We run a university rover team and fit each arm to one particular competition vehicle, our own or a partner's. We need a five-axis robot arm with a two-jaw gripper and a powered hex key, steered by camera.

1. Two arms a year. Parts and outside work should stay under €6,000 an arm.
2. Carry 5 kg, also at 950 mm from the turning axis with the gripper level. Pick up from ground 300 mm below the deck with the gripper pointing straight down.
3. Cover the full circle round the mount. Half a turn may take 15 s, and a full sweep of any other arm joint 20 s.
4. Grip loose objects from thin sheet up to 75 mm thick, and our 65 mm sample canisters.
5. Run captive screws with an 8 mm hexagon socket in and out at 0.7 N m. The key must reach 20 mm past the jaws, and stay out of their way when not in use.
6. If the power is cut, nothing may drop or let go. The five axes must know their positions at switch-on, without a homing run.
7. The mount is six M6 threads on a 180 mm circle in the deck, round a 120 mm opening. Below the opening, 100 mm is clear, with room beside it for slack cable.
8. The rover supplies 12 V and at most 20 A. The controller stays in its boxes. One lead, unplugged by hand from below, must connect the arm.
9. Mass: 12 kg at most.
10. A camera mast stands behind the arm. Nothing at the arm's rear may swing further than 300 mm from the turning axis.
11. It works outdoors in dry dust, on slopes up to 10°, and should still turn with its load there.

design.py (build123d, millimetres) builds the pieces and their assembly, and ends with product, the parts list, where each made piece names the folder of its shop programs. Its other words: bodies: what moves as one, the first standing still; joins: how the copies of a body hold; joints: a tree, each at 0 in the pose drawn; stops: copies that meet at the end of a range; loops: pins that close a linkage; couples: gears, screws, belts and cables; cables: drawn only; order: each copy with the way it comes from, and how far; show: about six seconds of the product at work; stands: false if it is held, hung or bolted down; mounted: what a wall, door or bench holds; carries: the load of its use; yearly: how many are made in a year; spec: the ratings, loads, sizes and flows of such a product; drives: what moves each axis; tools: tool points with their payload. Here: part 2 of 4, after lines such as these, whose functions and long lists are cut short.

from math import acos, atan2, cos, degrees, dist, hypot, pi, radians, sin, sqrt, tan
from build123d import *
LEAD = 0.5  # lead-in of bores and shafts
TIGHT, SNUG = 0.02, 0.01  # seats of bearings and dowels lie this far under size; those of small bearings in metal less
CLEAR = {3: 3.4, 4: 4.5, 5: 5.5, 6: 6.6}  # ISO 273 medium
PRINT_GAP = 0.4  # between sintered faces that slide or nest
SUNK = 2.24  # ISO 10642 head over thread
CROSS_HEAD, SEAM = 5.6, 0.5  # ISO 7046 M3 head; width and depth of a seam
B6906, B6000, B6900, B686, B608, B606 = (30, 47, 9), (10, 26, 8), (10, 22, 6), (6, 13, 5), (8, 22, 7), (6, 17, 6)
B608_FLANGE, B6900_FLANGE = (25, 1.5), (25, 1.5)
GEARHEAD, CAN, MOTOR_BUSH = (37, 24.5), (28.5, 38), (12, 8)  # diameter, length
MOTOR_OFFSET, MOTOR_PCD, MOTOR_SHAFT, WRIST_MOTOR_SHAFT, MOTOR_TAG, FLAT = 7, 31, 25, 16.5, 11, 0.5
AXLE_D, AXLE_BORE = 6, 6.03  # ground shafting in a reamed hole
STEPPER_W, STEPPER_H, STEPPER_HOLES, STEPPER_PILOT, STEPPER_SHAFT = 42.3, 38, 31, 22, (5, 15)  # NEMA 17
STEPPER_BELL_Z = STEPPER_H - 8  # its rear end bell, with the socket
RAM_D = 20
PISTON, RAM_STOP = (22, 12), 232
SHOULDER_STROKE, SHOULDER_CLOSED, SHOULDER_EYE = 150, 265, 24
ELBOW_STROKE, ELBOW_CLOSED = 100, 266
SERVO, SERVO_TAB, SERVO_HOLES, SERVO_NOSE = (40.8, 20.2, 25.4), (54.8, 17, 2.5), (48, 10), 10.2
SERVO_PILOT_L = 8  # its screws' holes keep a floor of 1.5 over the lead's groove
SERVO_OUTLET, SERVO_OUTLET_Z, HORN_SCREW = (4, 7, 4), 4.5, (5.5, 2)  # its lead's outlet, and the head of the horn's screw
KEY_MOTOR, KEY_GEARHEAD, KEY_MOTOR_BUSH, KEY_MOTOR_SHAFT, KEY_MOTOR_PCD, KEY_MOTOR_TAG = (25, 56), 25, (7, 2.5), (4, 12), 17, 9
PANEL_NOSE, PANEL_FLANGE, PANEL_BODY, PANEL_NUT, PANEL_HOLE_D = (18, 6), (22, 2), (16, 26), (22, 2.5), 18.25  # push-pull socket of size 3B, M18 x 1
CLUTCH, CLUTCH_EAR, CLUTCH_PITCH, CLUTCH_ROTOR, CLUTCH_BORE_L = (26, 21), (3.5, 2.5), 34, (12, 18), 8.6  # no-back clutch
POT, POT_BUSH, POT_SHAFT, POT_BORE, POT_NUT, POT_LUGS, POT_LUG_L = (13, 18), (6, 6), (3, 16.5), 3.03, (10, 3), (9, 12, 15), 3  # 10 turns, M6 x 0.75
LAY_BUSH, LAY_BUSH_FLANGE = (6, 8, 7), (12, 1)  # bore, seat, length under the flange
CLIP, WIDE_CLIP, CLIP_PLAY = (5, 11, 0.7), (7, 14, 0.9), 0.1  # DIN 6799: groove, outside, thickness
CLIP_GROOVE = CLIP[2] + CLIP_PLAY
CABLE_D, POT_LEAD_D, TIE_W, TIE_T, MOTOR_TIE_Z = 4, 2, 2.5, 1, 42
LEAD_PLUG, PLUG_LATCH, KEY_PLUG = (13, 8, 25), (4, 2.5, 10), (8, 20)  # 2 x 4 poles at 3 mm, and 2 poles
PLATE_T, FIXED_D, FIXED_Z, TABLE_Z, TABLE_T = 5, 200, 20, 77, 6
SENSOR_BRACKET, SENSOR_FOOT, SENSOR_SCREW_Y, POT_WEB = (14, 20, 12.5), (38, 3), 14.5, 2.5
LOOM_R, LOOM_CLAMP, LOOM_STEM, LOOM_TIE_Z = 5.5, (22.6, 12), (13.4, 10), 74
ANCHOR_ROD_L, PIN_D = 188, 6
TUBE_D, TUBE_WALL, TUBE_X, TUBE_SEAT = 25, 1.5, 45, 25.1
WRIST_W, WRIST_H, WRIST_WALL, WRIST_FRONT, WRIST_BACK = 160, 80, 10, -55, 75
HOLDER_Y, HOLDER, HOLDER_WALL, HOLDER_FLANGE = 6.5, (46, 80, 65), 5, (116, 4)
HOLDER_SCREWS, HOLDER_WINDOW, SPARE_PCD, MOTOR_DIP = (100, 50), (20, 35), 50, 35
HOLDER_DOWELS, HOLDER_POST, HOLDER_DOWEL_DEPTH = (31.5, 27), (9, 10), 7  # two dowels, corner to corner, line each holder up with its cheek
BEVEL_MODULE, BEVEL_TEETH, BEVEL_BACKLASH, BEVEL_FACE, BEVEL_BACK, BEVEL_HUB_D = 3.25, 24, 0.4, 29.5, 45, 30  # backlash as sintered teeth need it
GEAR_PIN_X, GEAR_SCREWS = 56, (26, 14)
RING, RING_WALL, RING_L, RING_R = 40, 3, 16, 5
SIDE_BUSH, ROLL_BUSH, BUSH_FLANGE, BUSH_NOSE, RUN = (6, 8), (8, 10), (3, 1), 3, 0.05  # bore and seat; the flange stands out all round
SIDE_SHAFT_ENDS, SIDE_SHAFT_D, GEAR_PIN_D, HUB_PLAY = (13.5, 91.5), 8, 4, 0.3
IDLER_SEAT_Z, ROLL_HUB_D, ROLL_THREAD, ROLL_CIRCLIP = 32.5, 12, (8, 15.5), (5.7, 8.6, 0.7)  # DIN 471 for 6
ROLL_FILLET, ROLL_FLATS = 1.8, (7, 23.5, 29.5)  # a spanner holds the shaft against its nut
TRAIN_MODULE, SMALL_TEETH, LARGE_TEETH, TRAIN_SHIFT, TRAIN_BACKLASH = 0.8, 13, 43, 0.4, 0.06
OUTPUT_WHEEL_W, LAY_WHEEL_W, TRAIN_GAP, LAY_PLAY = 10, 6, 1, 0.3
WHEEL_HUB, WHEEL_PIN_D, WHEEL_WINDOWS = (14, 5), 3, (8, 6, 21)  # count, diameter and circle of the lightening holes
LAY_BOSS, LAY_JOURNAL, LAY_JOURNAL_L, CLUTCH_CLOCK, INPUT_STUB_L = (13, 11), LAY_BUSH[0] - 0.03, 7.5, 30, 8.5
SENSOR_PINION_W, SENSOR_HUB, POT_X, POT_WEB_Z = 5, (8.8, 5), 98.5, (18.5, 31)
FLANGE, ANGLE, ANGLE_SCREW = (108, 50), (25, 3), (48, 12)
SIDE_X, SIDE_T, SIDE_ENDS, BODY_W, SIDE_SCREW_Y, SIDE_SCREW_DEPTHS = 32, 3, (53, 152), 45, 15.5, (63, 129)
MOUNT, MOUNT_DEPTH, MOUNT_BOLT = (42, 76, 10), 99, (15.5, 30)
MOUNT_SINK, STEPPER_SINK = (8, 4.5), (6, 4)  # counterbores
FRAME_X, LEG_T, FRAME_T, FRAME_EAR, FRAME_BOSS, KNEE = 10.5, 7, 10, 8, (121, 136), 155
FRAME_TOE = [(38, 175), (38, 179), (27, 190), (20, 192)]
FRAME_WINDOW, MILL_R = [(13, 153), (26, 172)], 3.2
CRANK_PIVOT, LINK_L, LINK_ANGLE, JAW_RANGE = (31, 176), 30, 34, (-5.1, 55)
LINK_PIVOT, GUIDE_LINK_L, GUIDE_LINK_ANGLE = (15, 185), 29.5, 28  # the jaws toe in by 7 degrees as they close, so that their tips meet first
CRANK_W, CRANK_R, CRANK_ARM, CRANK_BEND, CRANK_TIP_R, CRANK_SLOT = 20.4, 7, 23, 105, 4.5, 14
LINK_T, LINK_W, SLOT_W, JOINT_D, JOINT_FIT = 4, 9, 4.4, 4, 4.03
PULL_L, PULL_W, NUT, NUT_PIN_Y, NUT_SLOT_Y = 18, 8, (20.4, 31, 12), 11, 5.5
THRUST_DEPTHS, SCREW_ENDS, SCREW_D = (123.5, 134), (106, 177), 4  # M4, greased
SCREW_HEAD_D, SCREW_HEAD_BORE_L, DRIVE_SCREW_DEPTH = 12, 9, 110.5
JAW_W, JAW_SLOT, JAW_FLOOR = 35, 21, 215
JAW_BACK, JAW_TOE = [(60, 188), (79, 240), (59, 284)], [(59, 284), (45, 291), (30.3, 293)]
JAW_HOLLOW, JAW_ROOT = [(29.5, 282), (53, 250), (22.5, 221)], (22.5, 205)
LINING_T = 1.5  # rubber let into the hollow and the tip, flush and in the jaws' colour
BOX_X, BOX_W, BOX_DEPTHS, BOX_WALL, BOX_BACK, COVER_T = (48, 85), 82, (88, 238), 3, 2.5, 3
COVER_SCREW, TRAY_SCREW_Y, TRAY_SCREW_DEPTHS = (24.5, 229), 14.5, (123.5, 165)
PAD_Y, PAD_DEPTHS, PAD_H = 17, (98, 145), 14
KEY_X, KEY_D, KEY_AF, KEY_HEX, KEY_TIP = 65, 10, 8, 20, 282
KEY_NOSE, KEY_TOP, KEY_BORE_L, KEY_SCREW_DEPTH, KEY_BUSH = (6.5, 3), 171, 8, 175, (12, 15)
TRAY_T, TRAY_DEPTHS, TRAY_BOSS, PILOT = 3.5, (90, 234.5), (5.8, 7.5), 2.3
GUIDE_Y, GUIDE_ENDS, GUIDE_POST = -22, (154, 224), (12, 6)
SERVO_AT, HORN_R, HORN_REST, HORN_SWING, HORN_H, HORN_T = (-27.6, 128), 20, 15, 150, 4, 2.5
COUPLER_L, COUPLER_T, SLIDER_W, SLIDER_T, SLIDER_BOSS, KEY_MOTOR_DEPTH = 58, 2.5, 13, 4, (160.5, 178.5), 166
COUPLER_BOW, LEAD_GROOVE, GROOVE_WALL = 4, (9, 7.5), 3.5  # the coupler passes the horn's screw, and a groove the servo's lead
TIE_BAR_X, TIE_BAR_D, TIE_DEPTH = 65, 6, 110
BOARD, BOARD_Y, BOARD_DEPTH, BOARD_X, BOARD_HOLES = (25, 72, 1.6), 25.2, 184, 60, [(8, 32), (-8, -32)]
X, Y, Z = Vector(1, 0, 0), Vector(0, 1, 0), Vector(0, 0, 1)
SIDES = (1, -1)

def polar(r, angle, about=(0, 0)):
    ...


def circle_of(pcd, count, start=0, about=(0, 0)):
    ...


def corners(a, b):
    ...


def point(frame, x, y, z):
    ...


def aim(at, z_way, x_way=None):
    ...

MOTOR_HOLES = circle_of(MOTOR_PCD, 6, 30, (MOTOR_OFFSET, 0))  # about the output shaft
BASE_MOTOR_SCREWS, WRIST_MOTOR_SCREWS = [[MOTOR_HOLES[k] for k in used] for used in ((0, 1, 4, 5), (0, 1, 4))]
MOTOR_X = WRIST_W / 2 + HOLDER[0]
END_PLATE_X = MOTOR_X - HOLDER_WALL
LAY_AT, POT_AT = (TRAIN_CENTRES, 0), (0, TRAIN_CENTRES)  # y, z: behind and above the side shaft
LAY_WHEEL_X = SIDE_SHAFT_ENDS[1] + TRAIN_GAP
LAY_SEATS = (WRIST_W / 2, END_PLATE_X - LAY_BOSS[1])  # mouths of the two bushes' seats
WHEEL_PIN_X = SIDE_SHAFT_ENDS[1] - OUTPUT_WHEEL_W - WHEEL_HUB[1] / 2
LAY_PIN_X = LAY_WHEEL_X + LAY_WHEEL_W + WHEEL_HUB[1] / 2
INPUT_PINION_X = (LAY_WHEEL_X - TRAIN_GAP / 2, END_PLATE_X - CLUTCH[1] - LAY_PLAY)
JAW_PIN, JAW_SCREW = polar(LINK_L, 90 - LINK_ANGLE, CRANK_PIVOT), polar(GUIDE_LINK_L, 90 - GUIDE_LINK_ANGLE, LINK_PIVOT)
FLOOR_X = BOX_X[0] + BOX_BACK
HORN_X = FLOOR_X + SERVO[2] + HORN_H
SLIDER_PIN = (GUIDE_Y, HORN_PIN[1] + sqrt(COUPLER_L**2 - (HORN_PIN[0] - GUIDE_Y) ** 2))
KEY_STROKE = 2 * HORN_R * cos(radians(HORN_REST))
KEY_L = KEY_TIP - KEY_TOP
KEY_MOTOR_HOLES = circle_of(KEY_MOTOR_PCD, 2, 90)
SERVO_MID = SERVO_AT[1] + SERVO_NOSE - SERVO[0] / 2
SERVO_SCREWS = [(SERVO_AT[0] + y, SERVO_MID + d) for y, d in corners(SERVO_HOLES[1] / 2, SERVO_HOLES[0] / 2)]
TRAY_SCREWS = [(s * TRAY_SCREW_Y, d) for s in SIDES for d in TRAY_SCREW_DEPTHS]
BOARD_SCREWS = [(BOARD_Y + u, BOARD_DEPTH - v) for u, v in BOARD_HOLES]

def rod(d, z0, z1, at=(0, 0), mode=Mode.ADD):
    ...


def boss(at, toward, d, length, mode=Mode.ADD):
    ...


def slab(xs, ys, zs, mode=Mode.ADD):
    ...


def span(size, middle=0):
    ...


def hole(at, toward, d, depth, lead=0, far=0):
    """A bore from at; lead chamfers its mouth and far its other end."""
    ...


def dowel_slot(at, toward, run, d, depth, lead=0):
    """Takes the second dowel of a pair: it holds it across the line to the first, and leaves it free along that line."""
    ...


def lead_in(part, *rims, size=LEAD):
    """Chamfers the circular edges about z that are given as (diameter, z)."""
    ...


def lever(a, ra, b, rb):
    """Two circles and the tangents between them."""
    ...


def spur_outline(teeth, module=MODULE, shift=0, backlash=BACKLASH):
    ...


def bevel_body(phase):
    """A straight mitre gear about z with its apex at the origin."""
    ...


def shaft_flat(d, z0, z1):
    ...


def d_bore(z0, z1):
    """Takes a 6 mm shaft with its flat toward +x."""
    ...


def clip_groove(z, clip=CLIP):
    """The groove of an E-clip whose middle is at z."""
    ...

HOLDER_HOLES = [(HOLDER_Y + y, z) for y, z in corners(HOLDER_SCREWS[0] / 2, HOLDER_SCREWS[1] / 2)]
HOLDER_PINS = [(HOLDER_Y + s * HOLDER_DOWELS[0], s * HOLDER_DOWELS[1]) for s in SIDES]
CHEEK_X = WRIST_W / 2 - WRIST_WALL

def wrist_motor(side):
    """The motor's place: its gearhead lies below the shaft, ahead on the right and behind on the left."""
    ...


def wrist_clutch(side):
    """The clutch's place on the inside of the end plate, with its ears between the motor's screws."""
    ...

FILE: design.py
def motor_holder(side):
    depth, length, h = HOLDER
    x = lambda a, b: (side * (WRIST_W / 2 + a), side * (WRIST_W / 2 + b))
    with BuildPart() as part:
        slab(x(0, depth), span(length, HOLDER_Y), span(h))
        slab(x(0, HOLDER_FLANGE[1]), span(HOLDER_FLANGE[0], HOLDER_Y), span(h))
        slab(x(0, depth - HOLDER_WALL), span(length - 2 * HOLDER_WALL, HOLDER_Y), span(h), Mode.SUBTRACT)
        slab(x(*span(HOLDER_WINDOW[0], (depth - 3) / 2)), span(length, HOLDER_Y), span(HOLDER_WINDOW[1]), Mode.SUBTRACT)
        slab(x(0, 1.5), span(HOLDER_FLANGE[0], HOLDER_Y), span(h / 2), Mode.SUBTRACT)  # each flange bears at its two screws
        for y in span(length, HOLDER_Y):
            slab(x(*span(SEAM, depth - HOLDER_WALL + SEAM)), span(2 * SEAM, y), span(h), Mode.SUBTRACT)  # the end plate's seam
        for at in HOLDER_HOLES:
            hole((side * WRIST_W / 2, *at), side * X, CLEAR[4], HOLDER_FLANGE[1])
        for at in HOLDER_PINS:
            boss((side * WRIST_W / 2, *at), side * X, *HOLDER_POST)
        hole((side * WRIST_W / 2, *HOLDER_PINS[0]), side * X, 4, HOLDER_DOWEL_DEPTH, LEAD)
        dowel_slot((side * WRIST_W / 2, *HOLDER_PINS[1]), side * X, (0, *HOLDER_DOWELS), 4, HOLDER_DOWEL_DEPTH, LEAD)
        boss((side * END_PLATE_X, *LAY_AT), -side * X, *LAY_BOSS)
        hole((side * LAY_SEATS[1], *LAY_AT), side * X, LAY_BUSH[1] - TIGHT, LAY_BUSH[2] + 0.5, LEAD)
        with BuildSketch(Plane.YZ.offset(side * POT_X)):  # the potentiometer's web, slotted from above
            with Locations((HOLDER_Y, sum(POT_WEB_Z) / 2)):
                Rectangle(length - HOLDER_WALL, POT_WEB_Z[1] - POT_WEB_Z[0])
            with Locations(POT_AT):
                Circle(POT[0] / 2 + 1)
            with Locations((POT_AT[0], POT_AT[1] + h / 2)):
                SlotCenterToCenter(h, POT_BUSH[0] + PRINT_GAP, 90, mode=Mode.SUBTRACT)
        extrude(amount=-side * POT_WEB)
        hole((side * MOTOR_X, 0, 0), -side * X, MOTOR_BUSH[0], HOLDER_WALL, LEAD)
        for at in WRIST_MOTOR_SCREWS:
            hole(point(wrist_motor(side), *at, 0), -side * X, CLEAR[3], HOLDER_WALL)
        for at in circle_of(CLUTCH_PITCH, 2):
            hole(point(wrist_clutch(side), *at, 0), side * X, 4, HOLDER_WALL - 1)
        for angle in (0, 45, 90):  # spare holes for another gearhead
            y, z = polar(19, angle)
            hole((side * MOTOR_X, side * y, z), -side * X, 3, HOLDER_WALL)
    return part.part


def make_right_motor_holder():
    return motor_holder(1)


def make_left_motor_holder():
    return motor_holder(-1)


def small_teeth(z0, z1):
    extrude(Plane.XY.offset(z0) * spur_outline(SMALL_TEETH, TRAIN_MODULE, TRAIN_SHIFT, TRAIN_BACKLASH), z1 - z0, dir=Z)


def train_wheel(width):
    """Its hub stands on its teeth, and is pinned along x."""
    (hub_d, hub_l), (count, window_d, pcd) = WHEEL_HUB, WHEEL_WINDOWS
    with BuildPart() as part:
        extrude(spur_outline(LARGE_TEETH, TRAIN_MODULE, -TRAIN_SHIFT, TRAIN_BACKLASH), width, dir=Z)
        rod(hub_d, width, width + hub_l)
        hole((0, 0, 0), Z, SIDE_SHAFT_D, width + hub_l, 0.3, 0.3)
        for at in circle_of(pcd, count, 180 / count):
            hole((*at, 0), Z, window_d, width)
        hole((hub_d / 2, 0, width + hub_l / 2), -X, WHEEL_PIN_D - TIGHT, hub_d)
    return part.part


def make_output_wheel():
    """5 kg held level loads a tooth with 465 N: 180 MPa at its root, and 1050 on its hardened flank."""
    return train_wheel(OUTPUT_WHEEL_W)


def make_lay_wheel():
    return train_wheel(LAY_WHEEL_W)


LAY_SHOULDERS = [x + s * (LAY_BUSH_FLANGE[1] + LAY_PLAY) for x, s in zip(LAY_SEATS, SIDES)]


def make_layshaft():
    """Its pinion is cut on it; its ground journals run in a bush in the cheek and another in the holder."""
    start, end = LAY_SHOULDERS
    with BuildPart() as part:
        rod(LAY_JOURNAL, start - LAY_JOURNAL_L, end + LAY_JOURNAL_L)
        rod(SIDE_SHAFT_D, LAY_WHEEL_X, end)
        lead_in(part, (LAY_JOURNAL, start - LAY_JOURNAL_L), (LAY_JOURNAL, end + LAY_JOURNAL_L))
        lead_in(part, (SIDE_SHAFT_D, end), size=0.3)
        small_teeth(start, LAY_WHEEL_X)
        hole((SIDE_SHAFT_D / 2, 0, LAY_PIN_X), -X, WHEEL_PIN_D, SIDE_SHAFT_D)
    return part.part


def make_input_pinion():
    """Its stub sits in the clutch's output, and it is shut in between the clutch and the side shaft's end."""
    start, shoulder = INPUT_PINION_X
    with BuildPart() as part:
        rod(AXLE_D, shoulder, shoulder + INPUT_STUB_L)
        lead_in(part, (AXLE_D, shoulder + INPUT_STUB_L))
        shaft_flat(AXLE_D, shoulder + LAY_PLAY, shoulder + INPUT_STUB_L)
        small_teeth(start, shoulder)
    return part.part


def make_sensor_pinion():
    """It turns the potentiometer 5.1 times over the whole of pitch and roll."""
    hub_d, top = SENSOR_HUB[0], SENSOR_PINION_W + SENSOR_HUB[1]
    with BuildPart() as part:
        small_teeth(0, SENSOR_PINION_W)
        rod(hub_d, SENSOR_PINION_W, top)
        hole((0, 0, top), -Z, POT_BORE, top, 0.3)
        hole((hub_d / 2, 0, top - SENSOR_HUB[1] / 2), -X, 3, hub_d / 2)
    return part.part


CHEEK_BEARING_X = CHEEK_X - B608_FLANGE[1]


def make_side_gear():
    end, nose_d = CHEEK_BEARING_X - HUB_PLAY, SIDE_SHAFT_D + 3.2
    with BuildPart() as part:
        add(bevel_body(180 / BEVEL_TEETH))
        rod(BEVEL_HUB_D, BEVEL_BACK, end - 0.8)
        rod(nose_d, BEVEL_BACK, end)  # bears on the inner ring only
        lead_in(part, (BEVEL_HUB_D, end - 0.8), (nose_d, end))
        hole((0, 0, end), -Z, SIDE_SHAFT_D, end - BEVEL_FACE, LEAD, LEAD)
        hole((BEVEL_HUB_D / 2, 0, GEAR_PIN_X), -X, GEAR_PIN_D - TIGHT, BEVEL_HUB_D, LEAD)
    return part.part


def make_output_gear():
    with BuildPart() as part:
        add(bevel_body(0))
        hole((0, 0, BEVEL_FACE), Z, ROLL_HUB_D, BEVEL_BACK - BEVEL_FACE, LEAD)
        for at in corners(GEAR_SCREWS[0] / 2, GEAR_SCREWS[1] / 2):
            hole((*at, BEVEL_BACK), -Z, 5, 10)
    return part.part


def make_idler_gear():
    with BuildPart() as part:
        add(bevel_body(0))
        hole((0, 0, BEVEL_BACK), -Z, B686[1] - TIGHT, BEVEL_BACK - IDLER_SEAT_Z, LEAD)
        rod(B686[1] - 3, BEVEL_FACE, BEVEL_BACK, mode=Mode.SUBTRACT)
    return part.part


def make_centre_block():
    """A slice of square tube along z."""
    with BuildPart() as part:
        with BuildSketch():
            RectangleRounded(RING, RING, RING_R)
            RectangleRounded(RING - 2 * RING_WALL, RING - 2 * RING_WALL, RING_R - RING_WALL, mode=Mode.SUBTRACT)
        extrude(amount=RING_L / 2, both=True)
        for out, (_, seat) in ((X, SIDE_BUSH), (Y, ROLL_BUSH)):
            hole(out * RING / 2, -out, seat, RING, 0.3, 0.3)
    return part.part


RING_INSIDE, BUSH_END = RING / 2 - RING_WALL, BEVEL_FACE + BUSH_NOSE


def flanged_bush(bore, seat, length):
    """Its flange stands on z = 0; what reaches past the centre block's wall is relieved."""
    (rim, t), d = BUSH_FLANGE, seat + 0.03
    end_d = seat - 0.1 if length > RING_WALL else d
    with BuildPart() as part:
        rod(seat + rim, 0, t)
        rod(d, -RING_WALL, 0)
        if end_d < d:
            rod(end_d, -length, 0)
            with Locations(aim((0, 0, -RING_WALL), -Z)):
                Cone(d / 2, end_d / 2, 1, align=(Align.CENTER, Align.CENTER, Align.MIN))
        hole((0, 0, t), -Z, bore, length + t, 0.3, 0.3)
        lead_in(part, (end_d, -length), size=0.3)
    return part.part


def make_centre_bush():
    """Pressed in from inside the block; its nose carries the side gear until the shaft is in."""
    return flanged_bush(*SIDE_BUSH, BUSH_END - RING_INSIDE)


def make_roll_bush():
    return flanged_bush(*ROLL_BUSH, RING_WALL)


SIDE_CLIP = RING_INSIDE - BUSH_FLANGE[1] - RUN - CLIP[2] / 2
ROLL_CLIPS = (RING_INSIDE - RUN - WIDE_CLIP[2] / 2, RING / 2 + BUSH_FLANGE[1] + RUN + WIDE_CLIP[2] / 2)


def make_side_shaft():
    """Its clip lies inside the centre block, which so ties both side gears together against their thrust."""
    (start, end), journal, shoulder = SIDE_SHAFT_ENDS, SIDE_BUSH[0] - RUN, BUSH_END + RUN
    with BuildPart() as part:
        rod(journal, start, shoulder)
        rod(SIDE_SHAFT_D, shoulder, end)
        lead_in(part, (journal, start), (SIDE_SHAFT_D, shoulder), (SIDE_SHAFT_D, end), size=0.3)
        clip_groove(SIDE_CLIP)
        for z, d in ((GEAR_PIN_X, GEAR_PIN_D), (WHEEL_PIN_X, WHEEL_PIN_D)):
            hole((SIDE_SHAFT_D / 2, 0, z), -X, d, SIDE_SHAFT_D)
    return part.part


ROLL_TOP = IDLER_SEAT_Z + 2 * B686[2]


def make_roll_shaft():
    """5 kg held level bends it with 11 N m at the fillet: 220 MPa, 320 with the notch."""
    end, hub_d, journal, (flats, *flats_z) = -BEVEL_BACK - ROLL_THREAD[1], ROLL_HUB_D - TIGHT, ROLL_BUSH[0] - RUN, ROLL_FLATS
    with BuildPart() as part:
        rod(journal, -BEVEL_FACE, IDLER_SEAT_Z)
        rod(hub_d, -BEVEL_BACK, -BEVEL_FACE)
        fillet(part.edges().group_by(Axis.Z)[2].filter_by(GeomType.CIRCLE).sort_by(SortBy.RADIUS)[0], ROLL_FILLET)
        rod(B686[0], IDLER_SEAT_Z, BEVEL_BACK)
        rod(ROLL_THREAD[0], end, -BEVEL_BACK)
        lead_in(part, (ROLL_THREAD[0], end), (B686[0], BEVEL_BACK))
        lead_in(part, (journal, IDLER_SEAT_Z), size=0.3)
        for z in ROLL_CLIPS:
            clip_groove(z, WIDE_CLIP)
        clip_groove(ROLL_TOP + CLIP_GROOVE / 2, ROLL_CIRCLIP)
        for s in SIDES:
            slab((s * flats / 2, s * journal), span(2 * journal), flats_z, Mode.SUBTRACT)
    return part.part


# ================================================================ gripper
FLANGE_DEPTH = BEVEL_BACK + PLATE_T
ANGLE_X = SIDE_X + SIDE_T
EAR_DEPTH = MOUNT_DEPTH + MOUNT[2]
SCREW_SHOULDER = THRUST_DEPTHS[0] + B606[2]


def make_gripper_flange():
    with BuildPart() as part:
        slab(span(FLANGE[0]), span(FLANGE[1]), (0, PLATE_T))
        hole((0, 0, 0), Z, ROLL_THREAD[0] + 0.1, PLATE_T)
        for at in corners(GEAR_SCREWS[0] / 2, GEAR_SCREWS[1] / 2):
            hole((*at, 0), Z, CLEAR[4], PLATE_T)
        for at in corners(*ANGLE_SCREW):
            hole((*at, 0), Z, 4, PLATE_T)
    return part.part


def make_gripper_angle():
    """Its heel at the origin, one leg along x and the other along z."""
    leg, wall = ANGLE
    with BuildPart() as part:
        slab((0, leg), span(BODY_W), (0, wall))
        slab((0, wall), span(BODY_W), (0, leg))
        for s in SIDES:
            hole((ANGLE_SCREW[0] - ANGLE_X, s * ANGLE_SCREW[1], 0), Z, CLEAR[4], wall)
            hole((0, s * SIDE_SCREW_Y, SIDE_SCREW_DEPTHS[0] - FLANGE_DEPTH), X, CLEAR[4], wall)
    return part.part


def side_plate(box_screws):
    with BuildPart() as part:
        slab(span(BODY_W), (-SIDE_ENDS[1], -SIDE_ENDS[0]), (0, SIDE_T))
        for s in SIDES:
            for depth in SIDE_SCREW_DEPTHS:
                hole((s * SIDE_SCREW_Y, -depth, 0), Z, CLEAR[4], SIDE_T)
        for depth in box_screws:
            hole((PAD_Y, -depth, 0), Z, CLEAR[4], SIDE_T)
    return part.part


def make_side_plate():
    return side_plate([])


def make_tool_side_plate():
    return side_plate(PAD_DEPTHS)


def make_stepper_mount():
    w, length, t = MOUNT
    with BuildPart() as part:
        slab(span(w), span(length), (-t, 0))
        hole((0, 0, 0), -Z, STEPPER_PILOT + 0.05, t, LEAD)  # NEMA 17 pilot
        for at in corners(STEPPER_HOLES / 2, STEPPER_HOLES / 2):
            hole((*at, -t), Z, CLEAR[3], t)
            hole((*at, -t), Z, *STEPPER_SINK)
        for at in corners(*MOUNT_BOLT):
            hole((*at, 0), -Z, CLEAR[4], t)
            hole((*at, 0), -Z, *MOUNT_SINK)
    return part.part


def both_sides(half):
    """A symmetric outline from its (across, depth) corners on one side."""
    return [(y, -d) for y, d in half] + [(-y, -d) for y, d in half[::-1]]


def make_gripper_frame():
    """Lies on its inner face; y is up the gripper."""
    ear, half = EAR_DEPTH + FRAME_EAR, BODY_W / 2
    with BuildPart() as part:
        with BuildSketch() as outline:
            Polygon(*both_sides([(MOUNT[1] / 2, EAR_DEPTH), (MOUNT[1] / 2, ear), (half, ear), (half, KNEE), *FRAME_TOE])[::-1], align=None)
            fillet([v for v in outline.vertices() if abs(abs(v.X) - half) < 0.01], MILL_R)
            with BuildSketch(mode=Mode.SUBTRACT) as window:
                Polygon(*both_sides(FRAME_WINDOW)[::-1], align=None)
                fillet(window.vertices(), MILL_R)
        extrude(amount=SIDE_X - FRAME_X)
        for depths, height in (((EAR_DEPTH, FRAME_BOSS[0]), FRAME_T), ((FRAME_BOSS[1], KNEE), FRAME_T), ((KNEE, JAW_FLOOR), LEG_T)):
            slab(span(2 * MOUNT[1]), [-d for d in depths], (height, SIDE_X), Mode.SUBTRACT)
        for s in SIDES:
            hole((s * SIDE_SCREW_Y, -SIDE_SCREW_DEPTHS[1], 0), Z, CLEAR[4], SIDE_X)
            hole((s * CRANK_PIVOT[0], -CRANK_PIVOT[1], LEG_T), -Z, JOINT_D - TIGHT, LEG_T, 1)
            hole((s * LINK_PIVOT[0], -LINK_PIVOT[1], 0), Z, 3, LEG_T)
            hole((s * MOUNT_BOLT[1], -EAR_DEPTH, MOUNT_BOLT[0] - FRAME_X), -Y, CLEAR[4], FRAME_EAR)
    return part.part


def make_thrust_block():
    t = THRUST_DEPTHS[1] - THRUST_DEPTHS[0]
    with BuildPart() as part:
        slab(span(2 * FRAME_X), span(BODY_W), (-t, 0))
        hole((0, 0, 0), -Z, B606[1] - SNUG, B606[2], LEAD)
        hole((0, 0, 0), -Z, B606[1] - 3.5, t)
        for s in SIDES:
            hole((FRAME_X, s * SIDE_SCREW_Y, THRUST_DEPTHS[0] - SIDE_SCREW_DEPTHS[1]), -X, 4, 2 * FRAME_X)
    return part.part


def make_lead_screw():
    """Its head is bored for the stepper's shaft, and lays the closing pull on the thrust bearing."""
    (top, end), seat = [-depth for depth in SCREW_ENDS], -THRUST_DEPTHS[0]
    with BuildPart() as part:
        rod(SCREW_HEAD_D, seat + 0.5, top)
        rod(B606[0] + 3.2, seat, top)  # bears on the inner ring only
        rod(B606[0], -SCREW_SHOULDER - 1, seat)
        rod(SCREW_D, end, seat)
        hole((0, 0, top), -Z, STEPPER_SHAFT[0], SCREW_HEAD_BORE_L, 0.3)
        hole((0, 0, top), -Z, STEPPER_SHAFT[0] - 0.15, SCREW_HEAD_BORE_L + 1)
        lead_in(part, (SCREW_HEAD_D, top), (SCREW_D, end))
        hole((SCREW_HEAD_D / 2, 0, -DRIVE_SCREW_DEPTH), -X, 3, SCREW_HEAD_D / 2)
    return part.part


def make_gripper_nut():
    w, length, h = NUT
    with BuildPart() as part:
        Box(w, length, h)
        hole((0, 0, h / 2), -Z, SCREW_D, h)  # M4
        for s in SIDES:
            slab(span(SLOT_W), (s * NUT_SLOT_Y, s * length), span(h), Mode.SUBTRACT)
            hole((w / 2, s * NUT_PIN_Y, 0), -X, JOINT_D - TIGHT, w, 0.3)
    return part.part


def make_bell_crank():
    """The pivot at the origin, the inner arm along x."""
    jaw = polar(LINK_L, CRANK_BEND)
    with BuildPart() as part:
        with BuildSketch() as outline:
            add([lever((0, 0), CRANK_R, jaw, CRANK_R), lever((0, 0), CRANK_R, (CRANK_ARM, 0), CRANK_TIP_R)])
            fillet(outline.vertices().sort_by_distance((*polar(CRANK_R, CRANK_BEND / 2), 0))[0], MILL_R)
        extrude(amount=CRANK_W / 2, both=True)
        slab((CRANK_SLOT, 2 * CRANK_ARM), span(4 * CRANK_R), span(SLOT_W), Mode.SUBTRACT)
        for at, d in (((0, 0), JOINT_FIT), (jaw, JOINT_FIT), ((CRANK_ARM, 0), JOINT_D - TIGHT)):
            hole((*at, CRANK_W / 2), -Z, d, CRANK_W, 0.3)
    return part.part


def link(length, width, t):
    with BuildPart() as part:
        extrude(lever((0, 0), width / 2, (length, 0), width / 2), t, dir=Z)
        for x in (0, length):
            hole((x, 0, 0), Z, JOINT_FIT, t)
    return part.part


def make_jaw_link():
    return link(GUIDE_LINK_L, LINK_W, LINK_T)


def make_pull_link():
    return link(PULL_L, PULL_W, LINK_T)


def down(points):
    return [(y, -depth) for y, depth in points]


HOLLOW = Edge.make_three_point_arc(*down(JAW_HOLLOW))
HOLLOW_R, HOLLOW_ANGLE = HOLLOW.radius, degrees(HOLLOW.length / HOLLOW.radius)
HOLLOW_START, TIP_END = down([JAW_HOLLOW[0], JAW_TOE[-1]])
TIP_L = dist(HOLLOW_START, TIP_END) - LINING_T - 0.1


def make_jaw():
    """As the rear jaw hangs: y across, z up the gripper."""
    with BuildPart() as part:
        with BuildSketch(Plane.YZ):
            with BuildLine():
                for arc in (JAW_BACK, JAW_TOE, JAW_HOLLOW):
                    ThreePointArc(*down(arc))
                Line(TIP_END, HOLLOW_START)
                Polyline(*down([JAW_HOLLOW[-1], JAW_ROOT, JAW_BACK[0]]))
            make_face()
            with Locations(HOLLOW.arc_center):
                Circle(HOLLOW_R + LINING_T, mode=Mode.SUBTRACT)
            with Locations(Location(TIP_END, degrees(atan2(HOLLOW_START[1] - TIP_END[1], HOLLOW_START[0] - TIP_END[0])))):
                Rectangle(3 * TIP_L, 2 * LINING_T, mode=Mode.SUBTRACT)
        extrude(amount=JAW_W / 2, both=True)
        slab(span(JAW_SLOT), (0, JAW_FLOOR), (-JAW_FLOOR, 0), Mode.SUBTRACT)
        hole((JAW_W / 2, JAW_PIN[0], -JAW_PIN[1]), -X, JOINT_D - TIGHT, JAW_W, LEAD, LEAD)
        hole((JAW_W / 2, JAW_SCREW[0], -JAW_SCREW[1]), -X, 4, JAW_W)
    return part.part


def make_hollow_lining():
    """As it lies in the jaw: it starts along x from the origin, and curls up."""
    with BuildPart() as part:
        with BuildSketch(Plane.YZ):
            Rectangle(JAW_W, LINING_T, align=(Align.CENTER, Align.MIN))
        revolve(axis=Axis((0, 0, HOLLOW_R + LINING_T), -Y), revolution_arc=HOLLOW_ANGLE)
    return part.part


def make_tip_lining():
    with BuildPart() as part:
        slab((0, TIP_L), span(JAW_W), (0, LINING_T))
    return part.part


# ================================================================ hex-key tool
def make_tool_box():
    (top, bottom), inside = BOX_DEPTHS, BOX_W - 2 * BOX_WALL
    with BuildPart() as part:
        slab(BOX_X, span(BOX_W), (-bottom, -top))
        slab((FLOOR_X, BOX_X[1]), span(inside), (BOX_WALL - bottom, -top), Mode.SUBTRACT)
        hole((KEY_X, 0, -bottom), Z, KEY_D + 1, BOX_WALL, LEAD)
        for s in SIDES:
            slab((FLOOR_X, BOX_X[1]), span(9, s * COVER_SCREW[0]), (-bottom, 4.5 - COVER_SCREW[1]))
            hole((BOX_X[1], s * COVER_SCREW[0], -COVER_SCREW[1]), -X, 4, 8)
        for depth in PAD_DEPTHS:
            slab((ANGLE_X, BOX_X[0]), (0, BODY_W / 2), span(PAD_H, -depth))
            hole((ANGLE_X, PAD_Y, -depth), X, CLEAR[4], FLOOR_X - ANGLE_X)
        for y, depth in TRAY_SCREWS:
            hole((BOX_X[0], y, -depth), X, 3.2, BOX_BACK)
    return part.part


def make_tool_cover():
    (top, bottom), inside = BOX_DEPTHS, BOX_W / 2 - BOX_WALL - PRINT_GAP
    with BuildPart() as part:
        slab((BOX_X[1], BOX_X[1] + COVER_T), span(BOX_W), (-bottom, -top))
        for s in SIDES:
            slab((BOX_X[1] - 4, BOX_X[1]), (s * (inside - 2), s * inside), (BOX_WALL + PRINT_GAP - bottom, -top - 4))  # locating ribs
            hole((BOX_X[1] + COVER_T, s * COVER_SCREW[0], -COVER_SCREW[1]), -X, CLEAR[3], COVER_T, (CROSS_HEAD + 0.2 - CLEAR[3]) / 2)
    return part.part

def make_servo_holder():
    """The tray that carries the servo, the key's bush and guide rod, and the board."""
    (top, bottom), face, edge = TRAY_DEPTHS, FLOOR_X + TRAY_T, BOX_W / 2 - BOX_WALL - PRINT_GAP
    tab_x, servo_side, (post_w, post_t), (bush_d, bush_l) = FLOOR_X + SERVO_TAB[1], SERVO_AT[0] + SERVO[1] / 2 + 0.3, GUIDE_POST, KEY_BUSH
    servo_end, (groove_w, groove_h) = -SERVO_MID - SERVO[0] / 2 - 0.3, LEAD_GROOVE
    with BuildPart() as part:
        slab((FLOOR_X, face), (-edge, edge), (-GUIDE_ENDS[1], -top))
        slab((FLOOR_X, tab_x), (-edge, servo_side), (servo_end - groove_w - GROOVE_WALL, SERVO_TAB[0] / 2 - SERVO_MID))
        slab((FLOOR_X, FLOOR_X + groove_h), (-edge, servo_side), (servo_end - groove_w, servo_end), Mode.SUBTRACT)  # the servo slides in sideways, its lead in this groove
        slab((FLOOR_X, tab_x), (-edge, servo_side), span(SERVO[0] + 0.6, -SERVO_MID), Mode.SUBTRACT)
        slab((FLOOR_X, face), span(14), (-KEY_MOTOR_DEPTH - KEY_STROKE - 1, KEY_MOTOR[1] + 1 - KEY_MOTOR_DEPTH), Mode.SUBTRACT)  # the key's motor runs in this slot
        slab((FLOOR_X, KEY_X + bush_d / 2 + 4), span(bush_d + 8), (-bottom, bush_l - bottom))
        hole((KEY_X, 0, -bottom), Z, bush_d - TIGHT, bush_l, LEAD)
        for depths in ((GUIDE_ENDS[0], GUIDE_ENDS[0] + post_t), (GUIDE_ENDS[1] - post_t, GUIDE_ENDS[1])):
            slab((FLOOR_X, KEY_X + post_w / 2), span(post_w, GUIDE_Y), [-depth for depth in depths])
        hole((KEY_X, GUIDE_Y, -GUIDE_ENDS[1]), Z, PIN_D - TIGHT, GUIDE_ENDS[1] - GUIDE_ENDS[0], LEAD)
        for y, depth in SERVO_SCREWS:
            hole((tab_x, y, -depth), -X, PILOT, SERVO_PILOT_L)
        for y, depth in TRAY_SCREWS:
            boss((FLOOR_X, y, -depth), X, *TRAY_BOSS)
            hole((FLOOR_X, y, -depth), X, PILOT, TRAY_BOSS[1])
        for y, depth in BOARD_SCREWS:
            boss((FLOOR_X, y, -depth), X, 7, BOARD_X - FLOOR_X)
            hole((BOARD_X, y, -depth), -X, PILOT, BOARD_X - FLOOR_X)
        for depth in PAD_DEPTHS:
            slab((FLOOR_X, face), span(10, PAD_Y), span(10, -depth), Mode.SUBTRACT)
        for s in SIDES:
            slab((face, TIE_BAR_X + TIE_BAR_D / 2), span(TIE_BAR_D, BOARD_Y), span(3, s * 4 - TIE_DEPTH))
        rod(TIE_BAR_D - 0.2, *span(8, -TIE_DEPTH), (TIE_BAR_X, BOARD_Y))  # the gripper's cable is tied to this bar
    return part.part


def make_key_slider():
    """It carries the key's motor, and lays its torque on the guide rod."""
    (top, bottom), low, r = SLIDER_BOSS, KEY_X - SLIDER_W / 2, KEY_MOTOR[0] / 2
    with BuildPart() as part:
        slab((low, HORN_X), (GUIDE_Y - SLIDER_W / 2, -r - 1), (-bottom, -top))
        slab(span(SLIDER_W, KEY_X), (GUIDE_Y, r - 0.3), (-KEY_MOTOR_DEPTH - SLIDER_T, -KEY_MOTOR_DEPTH))
        hole((KEY_X, GUIDE_Y, -bottom), Z, PIN_D + 0.1, bottom - top, LEAD)
        hole((KEY_X, 0, -KEY_MOTOR_DEPTH), -Z, KEY_MOTOR_BUSH[0] + 0.1, SLIDER_T, LEAD)
        for _, y in KEY_MOTOR_HOLES:
            hole((KEY_X, y, -KEY_MOTOR_DEPTH), -Z, CLEAR[3], SLIDER_T)
        hole((HORN_X, GUIDE_Y, -SLIDER_PIN[1]), -X, 4, 6)
    return part.part


def make_key_coupler():
    """Bowed, so that it passes the horn's screw when the key is home."""
    with BuildPart() as part:
        with BuildSketch():
            SlotArc(Edge.make_three_point_arc((0, 0), (COUPLER_L / 2, COUPLER_BOW), (COUPLER_L, 0)), LINK_W)
        extrude(amount=COUPLER_T, dir=Z)
        for x in (0, COUPLER_L):
            hole((x, 0, 0), Z, JOINT_FIT, COUPLER_T)
    return part.part


def make_hex_key():
    """Its tip at the origin; its top is bored for its motor's shaft."""
    (nose_d, nose_l), shaft_d = KEY_NOSE, KEY_MOTOR_SHAFT[0]
    with BuildPart() as part:
        with BuildSketch():
            RegularPolygon(KEY_AF / 2, 6, major_radius=False)  # ISO 2936, 8 across flats
        extrude(amount=KEY_HEX)
        rod(KEY_D, KEY_HEX, KEY_L)
        with BuildSketch(Plane.XZ):
            Polygon((nose_d / 2, 0), (KEY_D / 2, 0), (KEY_D / 2, nose_l), align=None)
        revolve(axis=Axis.Z, mode=Mode.SUBTRACT)  # the taper finds the socket
        lead_in(part, (KEY_D, KEY_L))
        hole((0, 0, KEY_L), -Z, shaft_d, KEY_BORE_L, 0.3)
        hole((0, 0, KEY_L), -Z, shaft_d - 0.15, KEY_BORE_L + 1)
        hole((KEY_D / 2, 0, KEY_TIP - KEY_SCREW_DEPTH), -X, 3, KEY_D / 2)
    return part.part


def make_gripper_board():
    with BuildPart() as part:
        with BuildSketch():
            Rectangle(*BOARD[:2])
            with Locations(*BOARD_HOLES):
                Circle(1.6, mode=Mode.SUBTRACT)
        extrude(amount=BOARD[2])
    return part.part


# ================================================================ bought units
MOTOR_END = GEARHEAD[1] + CAN[1]


def make_gearmotor():
    """The output shaft at the origin, pointing to -z."""
    axis = (MOTOR_OFFSET, 0)
    with BuildPart() as part:
        rod(GEARHEAD[0], 0, GEARHEAD[1], axis)
        rod(CAN[0], GEARHEAD[1], MOTOR_END, axis)
        rod(10, MOTOR_END, MOTOR_END + 2, axis)
        rod(2.3, MOTOR_END, MOTOR_END + 4, axis)
        rod(MOTOR_BUSH[0] - 0.04, -MOTOR_BUSH[1], 0)
        rod(AXLE_D + 0.04, -MOTOR_BUSH[1], 8, mode=Mode.SUBTRACT)
        rod(AXLE_D + 3, 4.9, 8, mode=Mode.SUBTRACT)
        for at in MOTOR_HOLES:
            hole((*at, 0), Z, 3, 6)
        for at in circle_of(19, 4, 45, axis):
            hole((*at, MOTOR_END), -Z, 4, 2)
        for at in circle_of(15, 2, 90, axis):
            hole((*at, MOTOR_END), -Z, 2.5, 2)
        for at in circle_of(CAN[0], 4, 30, axis):
            hole((*at, MOTOR_END), -Z, 3.5, 1.5)  # where the can is staked to its end cap
        for s in SIDES:
            with BuildSketch(Plane.XZ.offset(s * CAN[0] / 2)):
                with Locations((MOTOR_OFFSET, MOTOR_END - 10)):
                    SlotOverall(13, 4)
            extrude(amount=3, both=True, mode=Mode.SUBTRACT)  # cooling slots
            slab(span(0.8, MOTOR_OFFSET + s * MOTOR_TAG), span(3.5), (MOTOR_END, MOTOR_END + 3))  # solder tags
    return part.part


def gearmotor_shaft(length):
    with BuildPart() as part:
        rod(AXLE_D, -length, 5)
        rod(AXLE_D + 2.6, 5, 7.9)
        lead_in(part, (AXLE_D, -length))
        shaft_flat(AXLE_D, -length, -MOTOR_BUSH[1] - 0.2)
    return part.part


def make_clutch_case():
    """Its back, on z = 0, is piloted on the gearhead's bush. A torque from the output side wraps its spring tight, either way."""
    (d, length), (ear_r, ear_t), (rotor_d, collar_d) = CLUTCH, CLUTCH_EAR, CLUTCH_ROTOR
    with BuildPart() as part:
        rod(d, 0, length)
        lead_in(part, (d, length))
        for at in circle_of(CLUTCH_PITCH, 2):
            extrude(lever((0, 0), 2 * ear_r, at, ear_r), ear_t, dir=Z)
            hole((*at, 0), Z, CLEAR[3], ear_t)
        hole((0, 0, 0), Z, rotor_d + 0.04, length, LEAD)
        rod(collar_d + 0.2, *span(length / 3 + 0.2, length / 2), mode=Mode.SUBTRACT)
    return part.part


def make_clutch_rotor():
    length, start, (d, collar_d) = CLUTCH[1], MOTOR_BUSH[1] - HOLDER_WALL + 0.3, CLUTCH_ROTOR
    with BuildPart() as part:
        rod(d, start, length)
        rod(collar_d, *span(length / 3, length / 2))
        d_bore(start, start + CLUTCH_BORE_L)
        d_bore(length - CLUTCH_BORE_L, length)
    return part.part


def make_potentiometer():
    """Its face at z = 0, the shaft toward -z, the lugs toward +x."""
    (d, length), (bush_d, bush_l), shaft_d = POT, POT_BUSH, POT_SHAFT[0]
    with BuildPart() as part:
        rod(d, 0, length)
        rod(bush_d, -bush_l, 0)
        rod(shaft_d + 0.04, -bush_l, 6, mode=Mode.SUBTRACT)
        rod(shaft_d + 3, 3.9, 6, mode=Mode.SUBTRACT)
        for z in POT_LUGS:
            slab((d / 2 - 1, d / 2 + POT_LUG_L), span(2), span(0.5, z))
    return part.part


def make_potentiometer_shaft():
    d, length = POT_SHAFT
    with BuildPart() as part:
        rod(d, -length, 4)
        rod(d + 2.6, 4, 5.9)
        lead_in(part, (d, -length), size=0.3)
        shaft_flat(d, -length, -POT_BUSH[1] - 0.5)
    return part.part


def make_key_motor():
    """Its face at z = 0, the shaft toward -z."""
    (d, length), (bush_d, bush_l), shaft_d = KEY_MOTOR, KEY_MOTOR_BUSH, KEY_MOTOR_SHAFT[0]
    with BuildPart() as part:
        rod(d, 0, KEY_GEARHEAD)
        rod(d - 0.6, KEY_GEARHEAD, length)
        rod(bush_d, -bush_l, 0)
        rod(shaft_d + 0.04, -bush_l, 6, mode=Mode.SUBTRACT)
        rod(shaft_d + 3, 3.9, 6, mode=Mode.SUBTRACT)
        for at in KEY_MOTOR_HOLES:
            hole((*at, 0), Z, 3, 5)
        for s in SIDES:
            slab(span(2), span(0.5, s * KEY_MOTOR_TAG), (length, length + 3))  # solder tags
    return part.part


def make_key_motor_shaft():
    d, length = KEY_MOTOR_SHAFT
    with BuildPart() as part:
        rod(d - 0.01, -length, 4)
        rod(d + 2.6, 4, 5.9)
        shaft_flat(d, -length, -4)
    return part.part


def ram_bore(stroke, mouth):
    rod(RAM_D + 0.1, RAM_STOP, mouth, mode=Mode.SUBTRACT)
    rod(PISTON[0] + 0.1, RAM_STOP - PISTON[1] - stroke, RAM_STOP, mode=Mode.SUBTRACT)


def ram(stroke, closed, nose):
    """Drawn in; the actuator's rear eye is the origin."""
    start = RAM_STOP - PISTON[1] - stroke
    with BuildPart() as part:
        rod(RAM_D, start, closed + nose)
        rod(PISTON[0], start, start + PISTON[1])
        lead_in(part, (RAM_D, closed + nose), size=1)
        hole((RAM_D / 2, 0, closed), -X, PIN_D + 0.05, RAM_D)
    return part.part


SHOULDER_GLAND = (0, 52, -4)


def make_shoulder_actuator():
    """The rear eye at the origin, the ram along z, the motor toward +y."""
    motor_y, back, seam, front, can_end, tube_end, mouth = 44, 9, 27, 56, 141, 243, 247
    with BuildPart() as part:
        for grow, z0, z1 in ((0, back, seam), (-0.4, seam, seam + 0.5), (0, seam + 0.5, front)):
            with BuildSketch(Plane.XY.offset(z0)):
                with BuildLine():
                    half, low, high = 20.5 + grow, -16 - grow, motor_y + 9
                    Polyline((-half, high), (-half, low + 1.5), (1.5 - half, low), (half - 1.5, low), (half, low + 1.5), (half, high))
                    ThreePointArc((half, high), (0, motor_y + 22.5 + grow), (-half, high))
                make_face()
            extrude(amount=z1 - z0, dir=Z)
        for grow, z0, z1 in ((0, front, can_end), (0.5, front, front + 3), (0.5, can_end - 3, can_end)):
            with BuildSketch(Plane.XY.offset(z0)):
                with Locations((0, motor_y)):
                    Circle(21.5 + grow)
                    Rectangle(38 + 2 * grow, 50, mode=Mode.INTERSECT)
            extrude(amount=z1 - z0)
        rod(23, can_end, can_end + 4, (0, motor_y))
        rod(19, can_end, can_end + 7, (0, motor_y))
        for grow, z0, z1 in ((0, front, tube_end), (0.5, tube_end, mouth)):
            with BuildSketch(Plane.XY.offset(z0)):
                with Locations((0, 3)):
                    RectangleRounded(25 + 2 * grow, 25 + 2 * grow, 3)
                with Locations((0, -8)):
                    Rectangle(22 + 2 * grow, 16)
                with Locations(*[(s * 10, y) for s in SIDES for y in (-3.5, 9.5)]):
                    Circle(5.2 + grow)  # screw ribs of the extrusion
            extrude(amount=z1 - z0)
        for at in ((-11.5, -5), (11.5, -5), (0, 13)):
            rod(4.5, mouth, mouth + 1.5, at)
            cross_recess((*at, mouth + 1.5))
        for at in ((-14, -9), (14, -9), (0, 61.5)):
            rod(6, back - 2, back, at)
            cross_recess((*at, back - 2), -Z)
        for s in SIDES:
            with BuildSketch(Plane.YZ.offset(s * half)):
                Polygon((motor_y / 2, front), (motor_y / 2, front - 9), (motor_y, front), align=None)
            extrude(amount=0.8, both=True, mode=Mode.SUBTRACT)  # where the motor's seat runs out in the case
        boss((-SHOULDER_EYE / 2, 0, 0), X, 19, SHOULDER_EYE)
        slab(span(SHOULDER_EYE), span(19), (0, back))
        for x in (-SHOULDER_EYE / 2 + 1.5, 0, SHOULDER_EYE / 2 - 1.5):
            with BuildSketch(Plane.YZ.offset(x)):
                Polygon((9, 0), (18, back), (9, back), align=None)
            extrude(amount=1.5, both=True)
        rod(12, back - 4, back, SHOULDER_GLAND[:2])
        rod(6, SHOULDER_GLAND[2], back, SHOULDER_GLAND[:2])
        hole((SHOULDER_EYE / 2, 0, 0), -X, PIN_D + 0.05, SHOULDER_EYE)
        ram_bore(SHOULDER_STROKE, mouth + 2)
    return part.part


ELBOW_GLAND = (33, -40, 21)


def make_elbow_actuator():
    """The rear eye at the origin, the ram along z, the motor toward -y."""
    motor_y, back, seam, front, can_end, tube_end, mouth, half, top = -34.5, 12, 29, 35, 107, 239, 247, 19.5, 20.5
    with BuildPart() as part:
        for grow, z0, z1 in ((0, back, seam), (-0.4, seam, seam + 0.5), (0, seam + 0.5, front)):
            with BuildSketch(Plane.XY.offset(z0)) as case:
                with Locations((0, motor_y)):
                    Circle(half + grow)
                with Locations((0, (motor_y + top + grow) / 2)):
                    Rectangle(2 * (half + grow), top + grow - motor_y)
                fillet(case.vertices().group_by(Axis.Y)[-1], 7)
            extrude(amount=z1 - z0)
        rod(37.5, front, can_end - 3, (0, motor_y))
        rod(38.3, can_end - 3, can_end, (0, motor_y))
        rod(9, can_end, can_end + 2.5, (0, motor_y))
        for grow, z0, z1 in ((1, front, front + 2.5), (0, front, tube_end), (0.4, tube_end, mouth)):  # collar, barrel, end cap
            with BuildSketch(Plane.XY.offset(z0)):
                with BuildLine():
                    r = 14.5 + grow
                    ThreePointArc(polar(r, 163), (0, -r), polar(r, 17))
                    Polyline(polar(r, 17), (9 + grow, 19.6 + grow), (-9 - grow, 19.6 + grow), polar(r, 163))
                make_face()
            extrude(amount=z1 - z0, dir=Z)
        for s in SIDES:
            rod(6, front, front + 9, (s * 15.5, -13))
            cross_recess((s * 15.5, -13, front + 9))
            rod(5, front, front + 2, (s * 15, 15))
        rod(RAM_D, -8, back)
        boss((half - 1, *ELBOW_GLAND[1:]), X, 9, 6)
        boss((half - 1, *ELBOW_GLAND[1:]), X, 6, ELBOW_GLAND[0] - half + 1)
        hole((RAM_D / 2, 0, 0), -X, PIN_D + 0.05, RAM_D)
        ram_bore(ELBOW_STROKE, mouth)
    return part.part


def make_stepper():
    """Its face at z = 0, the shaft toward -z."""
    with BuildPart() as part:
        for z0, z1, corner, inset in ((0, 9, 4, 0), (9, STEPPER_BELL_Z, 6, SEAM), (STEPPER_BELL_Z, STEPPER_H, 4, 0)):  # end bell, laminations, end bell
            with BuildSketch(Plane.XY.offset(z0)) as section:
                Rectangle(STEPPER_W - 2 * inset, STEPPER_W - 2 * inset)
                chamfer(section.vertices(), corner)
            extrude(amount=z1 - z0)
        rod(STEPPER_PILOT, -2, 0)
        slab(span(16), (STEPPER_W / 2, STEPPER_W / 2 + 4), (STEPPER_BELL_Z, STEPPER_BELL_Z + 6))  # its socket
        rod(STEPPER_SHAFT[0] + 0.04, -2, STEPPER_H, mode=Mode.SUBTRACT)
        rod(20.4, 8.9, STEPPER_BELL_Z + 0.1, mode=Mode.SUBTRACT)
        hole((0, 0, STEPPER_H), -Z, 9, 1.5)
        for at in corners(STEPPER_HOLES / 2, STEPPER_HOLES / 2):
            hole((*at, 0), Z, 3, 5)
    return part.part


def make_stepper_rotor():
    d, length = STEPPER_SHAFT
    with BuildPart() as part:
        rod(d - 0.01, -length, STEPPER_H - 1.5)
        rod(20, 9, STEPPER_BELL_Z)
        shaft_flat(d, -length, -5)
    return part.part


def make_servo():
    """It stands on z = 0, the spline on the z axis and the case toward +y."""
    length, w, h = SERVO
    middle = length / 2 - SERVO_NOSE
    with BuildPart() as part:
        with BuildSketch():
            with Locations((0, middle)):
                RectangleRounded(w, length, 1.5)
        extrude(amount=h)
        slab(span(w - 1), span(SERVO_TAB[0], middle), (SERVO_TAB[1], SERVO_TAB[1] + SERVO_TAB[2]))
        slab(span(SERVO_OUTLET[1]), (-SERVO_NOSE - SERVO_OUTLET[0], 0), span(SERVO_OUTLET[2], SERVO_OUTLET_Z))
        for x, y in corners(SERVO_HOLES[1] / 2, SERVO_HOLES[0] / 2):
            hole((x, middle + y, SERVO_TAB[1]), Z, 3.4, SERVO_TAB[2])
        rod(6.04, h - 7, h, mode=Mode.SUBTRACT)
        rod(10.2, h - 7, h - 4.9, mode=Mode.SUBTRACT)
    return part.part


def make_servo_horn():
    """The output spline with its metal arm along x."""
    h, arm = SERVO[2], SERVO[2] + HORN_H - HORN_T
    with BuildPart() as part:
        rod(6, h - 5, arm)
        rod(10, h - 6.9, h - 5)
        extrude(Plane.XY.offset(arm) * lever((0, 0), 6, (HORN_R, 0), 4), HORN_T, dir=Z)
        hole((HORN_R, 0, h), Z, 3, HORN_H)
        rod(HORN_SCREW[0], h + HORN_H, h + HORN_H + HORN_SCREW[1])
        cross_recess((0, 0, h + HORN_H + HORN_SCREW[1]))
    return part.part


def make_base_socket():
    """Its flange lies on z = 0; the rover's plug latches into its nose from below, and its solder cups point up."""
    nose_d, nose_l = PANEL_NOSE
    with BuildPart() as part:
        rod(nose_d, -nose_l, 0)
        rod(PANEL_FLANGE[0], 0, PANEL_FLANGE[1])
        rod(PANEL_BODY[0], 0, PANEL_BODY[1])
        lead_in(part, (nose_d, -nose_l), (PANEL_FLANGE[0], 0))
        hole((0, 0, -nose_l), Z, nose_d - 3.5, 15, 0.3)
        slab((0, nose_d / 2 - 1), span(1.5), (-nose_l, 0), Mode.SUBTRACT)  # the keyway
    return part.part


def make_socket_nut():
    d, t = PANEL_NUT
    with BuildPart() as part:
        rod(d, 0, t)
        hole((0, 0, 0), Z, PANEL_NOSE[0], t)
        slab(span(d), span(2), (t - 1, t), Mode.SUBTRACT)  # for a face spanner
    return part.part


def make_lead_plug():
    """Plug and socket, mated along z, with the latch toward +y."""
    (w, t, length), (latch_w, latch_h, latch_l) = LEAD_PLUG, PLUG_LATCH
    with BuildPart() as part:
        slab(span(w), span(t), (0, length))
        chamfer(part.edges(), 0.8)
        slab(span(latch_w), (0, t / 2 + latch_h), span(latch_l, length / 2))
        hole((0, 0, 0), Z, CABLE_D, length)
    return part.part


# ================================================================ standard parts
def hex_socket(af, top, depth):
    with BuildSketch(Plane.XY.offset(top)) as sketch:
        RegularPolygon(af / 2, 6, major_radius=False)
    extrude(sketch.sketch, -depth, mode=Mode.SUBTRACT)


def cap_screw(d, length):
    with BuildPart() as part:
        rod(d, -length, 0)
        rod(1.5 * d + 1, 0, d)
        hex_socket({3: 2.5, 4: 3, 5: 4}[d], d, 0.55 * d)
    return part.part


def sunk_screw(d, length):
    with BuildPart() as part:
        rod(d, -length, 0)
        Cone(d / 2, SUNK * d / 2, (SUNK - 1) * d / 2, align=(Align.CENTER, Align.CENTER, Align.MAX))
        hex_socket({3: 2, 4: 2.5}[d], 0, 0.44 * d)
    return part.part


def button_screw(d, length):
    with BuildPart() as part:
        rod(d, -length, 0)
        with BuildSketch(Plane.XZ):
            with BuildLine():
                Polyline((0.4 * d, 0.55 * d), (0, 0.55 * d), (0, 0), (0.95 * d, 0), (0.95 * d, 0.08 * d))
                RadiusArc((0.95 * d, 0.08 * d), (0.4 * d, 0.55 * d), -1.1 * d)
            make_face()
        revolve(axis=Axis.Z)
        hex_socket({3: 2, 4: 2.5}[d], 0.55 * d, 0.33 * d)
    return part.part


def set_screw(d, length):
    with BuildPart() as part:
        rod(d, -length, 0)
        lead_in(part, (d, -length), size=0.12 * d)
        hex_socket(d / 2, 0, 0.4 * d)
    return part.part


def cross_recess(at, out=Z):
    """In the screw head whose face lies at this place."""
    for across in (X, Y):
        with BuildSketch(Plane(at, x_dir=across, z_dir=across.cross(out))) as wing:
            Polygon((-1.5, 0), (-0.4, -1.6), (0.4, -1.6), (1.5, 0), align=None)
        extrude(wing.sketch, 0.35, both=True, mode=Mode.SUBTRACT)


def tapping_screw(length):
    with BuildPart() as part:
        rod(2.9, -length, 0)
        rod(5.5, 0, 2.4)
        lead_in(part, (5.5, 2.4), (2.9, -length), size=1)
        cross_recess((0, 0, 2.4))
    return part.part


def cross_screw(d, length):
    """Countersunk."""
    with BuildPart() as part:
        rod(d, -length, 0)
        Cone(d / 2, CROSS_HEAD / 2, (CROSS_HEAD - d) / 2, align=(Align.CENTER, Align.CENTER, Align.MAX))
        cross_recess((0, 0, 0))
    return part.part


def shoulder_screw(shoulder, thread):
    """The shoulder stands on z = 0."""
    with BuildPart() as part:
        rod(3, -thread, 0)
        rod(JOINT_D - 0.02, 0, shoulder)
        rod(6.5, shoulder, shoulder + 1.5)
        hex_socket(2, shoulder + 1.5, 1.5)
    return part.part


def lock_nut(d, af, hexagon, h):
    with BuildPart() as part:
        with BuildSketch():
            RegularPolygon(af / 2, 6, major_radius=False)
        extrude(amount=hexagon)
        rod(0.94 * af, hexagon, h)
        rod(d, 0, h, mode=Mode.SUBTRACT)
    return part.part


def thin_nut(d, af, h):
    with BuildPart() as part:
        with BuildSketch():
            RegularPolygon(af / 2, 6, major_radius=False)
        extrude(amount=h)
        rod(d, 0, h, mode=Mode.SUBTRACT)
    return part.part


def lay_bush():
    """Its flange stands on z = 0."""
    (bore, seat, length), (flange_d, t) = LAY_BUSH, LAY_BUSH_FLANGE
    with BuildPart() as part:
        rod(flange_d, 0, t)
        rod(seat, -length, 0)
        lead_in(part, (seat, -length), size=0.3)
        hole((0, 0, t), -Z, bore + 0.02, length + t, 0.3)
    return part.part


def washer(outside, bore, t):
    with BuildPart() as part:
        rod(outside, 0, t)
        rod(bore, 0, t, mode=Mode.SUBTRACT)
    return part.part


def cable_tie(host_d, cable_d):
    """Round a bar along z and a cable that lies on its +x side."""
    at = ((host_d + cable_d) / 2, 0)
    with BuildPart() as part:
        extrude(lever((0, 0), host_d / 2 + TIE_T, at, cable_d / 2 + TIE_T), TIE_W / 2, both=True)
        slab((at[0] + cable_d / 2, at[0] + cable_d / 2 + 3), span(4), span(4))
        extrude(lever((0, 0), host_d / 2, at, cable_d / 2), TIE_W, both=True, mode=Mode.SUBTRACT)
    return part.part


def loom_tie():
    """Round the six cables, with its head between two of them."""
    flat = LOOM_R * cos(radians(30))
    with BuildPart() as part:
        with BuildSketch():
            for reach, mode in ((CABLE_D / 2 + TIE_T, Mode.ADD), (CABLE_D / 2, Mode.SUBTRACT)):
                with BuildSketch(mode=mode) as band:
                    RegularPolygon(flat + reach, 6, major_radius=False)
                    fillet(band.vertices(), reach)
        extrude(amount=TIE_W / 2, both=True)
        slab(span(4), (flat + CABLE_D / 2, flat + CABLE_D / 2 + 3), span(4))
    return part.part


def dowel(d, length):
    with BuildPart() as part:
        rod(d, 0, length)
        lead_in(part, (d, 0), (d, length), size=d / 10)
    return part.part


def insert(d, length):
    with BuildPart() as part:
        rod(d + 1, -length, 0)
        rod(d, -length, 0, mode=Mode.SUBTRACT)
    return part.part


def e_clip(groove, outside, t):
    """Open toward +x."""
    with BuildPart() as part:
        rod(outside, 0, t)
        rod(groove, 0, t, mode=Mode.SUBTRACT)
        slab((0, outside), span(0.85 * groove), (0, t), Mode.SUBTRACT)
    return part.part


def grommet(d):
    """As it sits in the wall of a tube along z, facing +x."""
    inside = TUBE_D - 2 * TUBE_WALL
    with BuildPart() as wall:
        rod(TUBE_D, -d, d)
        rod(inside, -d, d, mode=Mode.SUBTRACT)
        hole((0, 0, 0), X, d, TUBE_D)
    with BuildPart() as part:
        rod(TUBE_D + 1.6, -d, d)
        rod(inside - 1.2, -d, d, mode=Mode.SUBTRACT)
        boss((0, 0, 0), X, d + 2, TUBE_D, Mode.INTERSECT)
        hole((0, 0, 0), X, d - 1.6, TUBE_D)
        add(wall.part, mode=Mode.SUBTRACT)
    return part.part


def edge_sleeve():
    """Lines the mouth of a tube that ends at z = 0."""
    inside = TUBE_D - 2 * TUBE_WALL
    with BuildPart() as part:
        rod(inside, -6, 0)
        rod(TUBE_D - 1, 0, 0.8)
        rod(inside - 1.6, -6, 0.8, mode=Mode.SUBTRACT)
    return part.part


def circlip(groove, outside, t):
    with BuildPart() as part:
        rod(outside, 0, t)
        rod(groove, 0, t, mode=Mode.SUBTRACT)
        slab((0, outside), span(1.5 * t), (0, t), Mode.SUBTRACT)
    return part.part


def bearing(size, flange=None):
    """Inner and outer ring."""
    bore, outside, width = size
    race = round(bore + 0.32 * (outside - bore), 1)
    with BuildPart() as inner:
        rod(race, 0, width)
        rod(bore, 0, width, mode=Mode.SUBTRACT)
    with BuildPart() as outer:
        rod(outside, 0, width)
        lead_in(outer, (outside, width), *([] if flange else [(outside, 0)]), size=0.3)
        if flange:
            rod(flange[0], 0, flange[1])
        rod(race + 0.4, 0, width, mode=Mode.SUBTRACT)
    return inner.part, outer.part
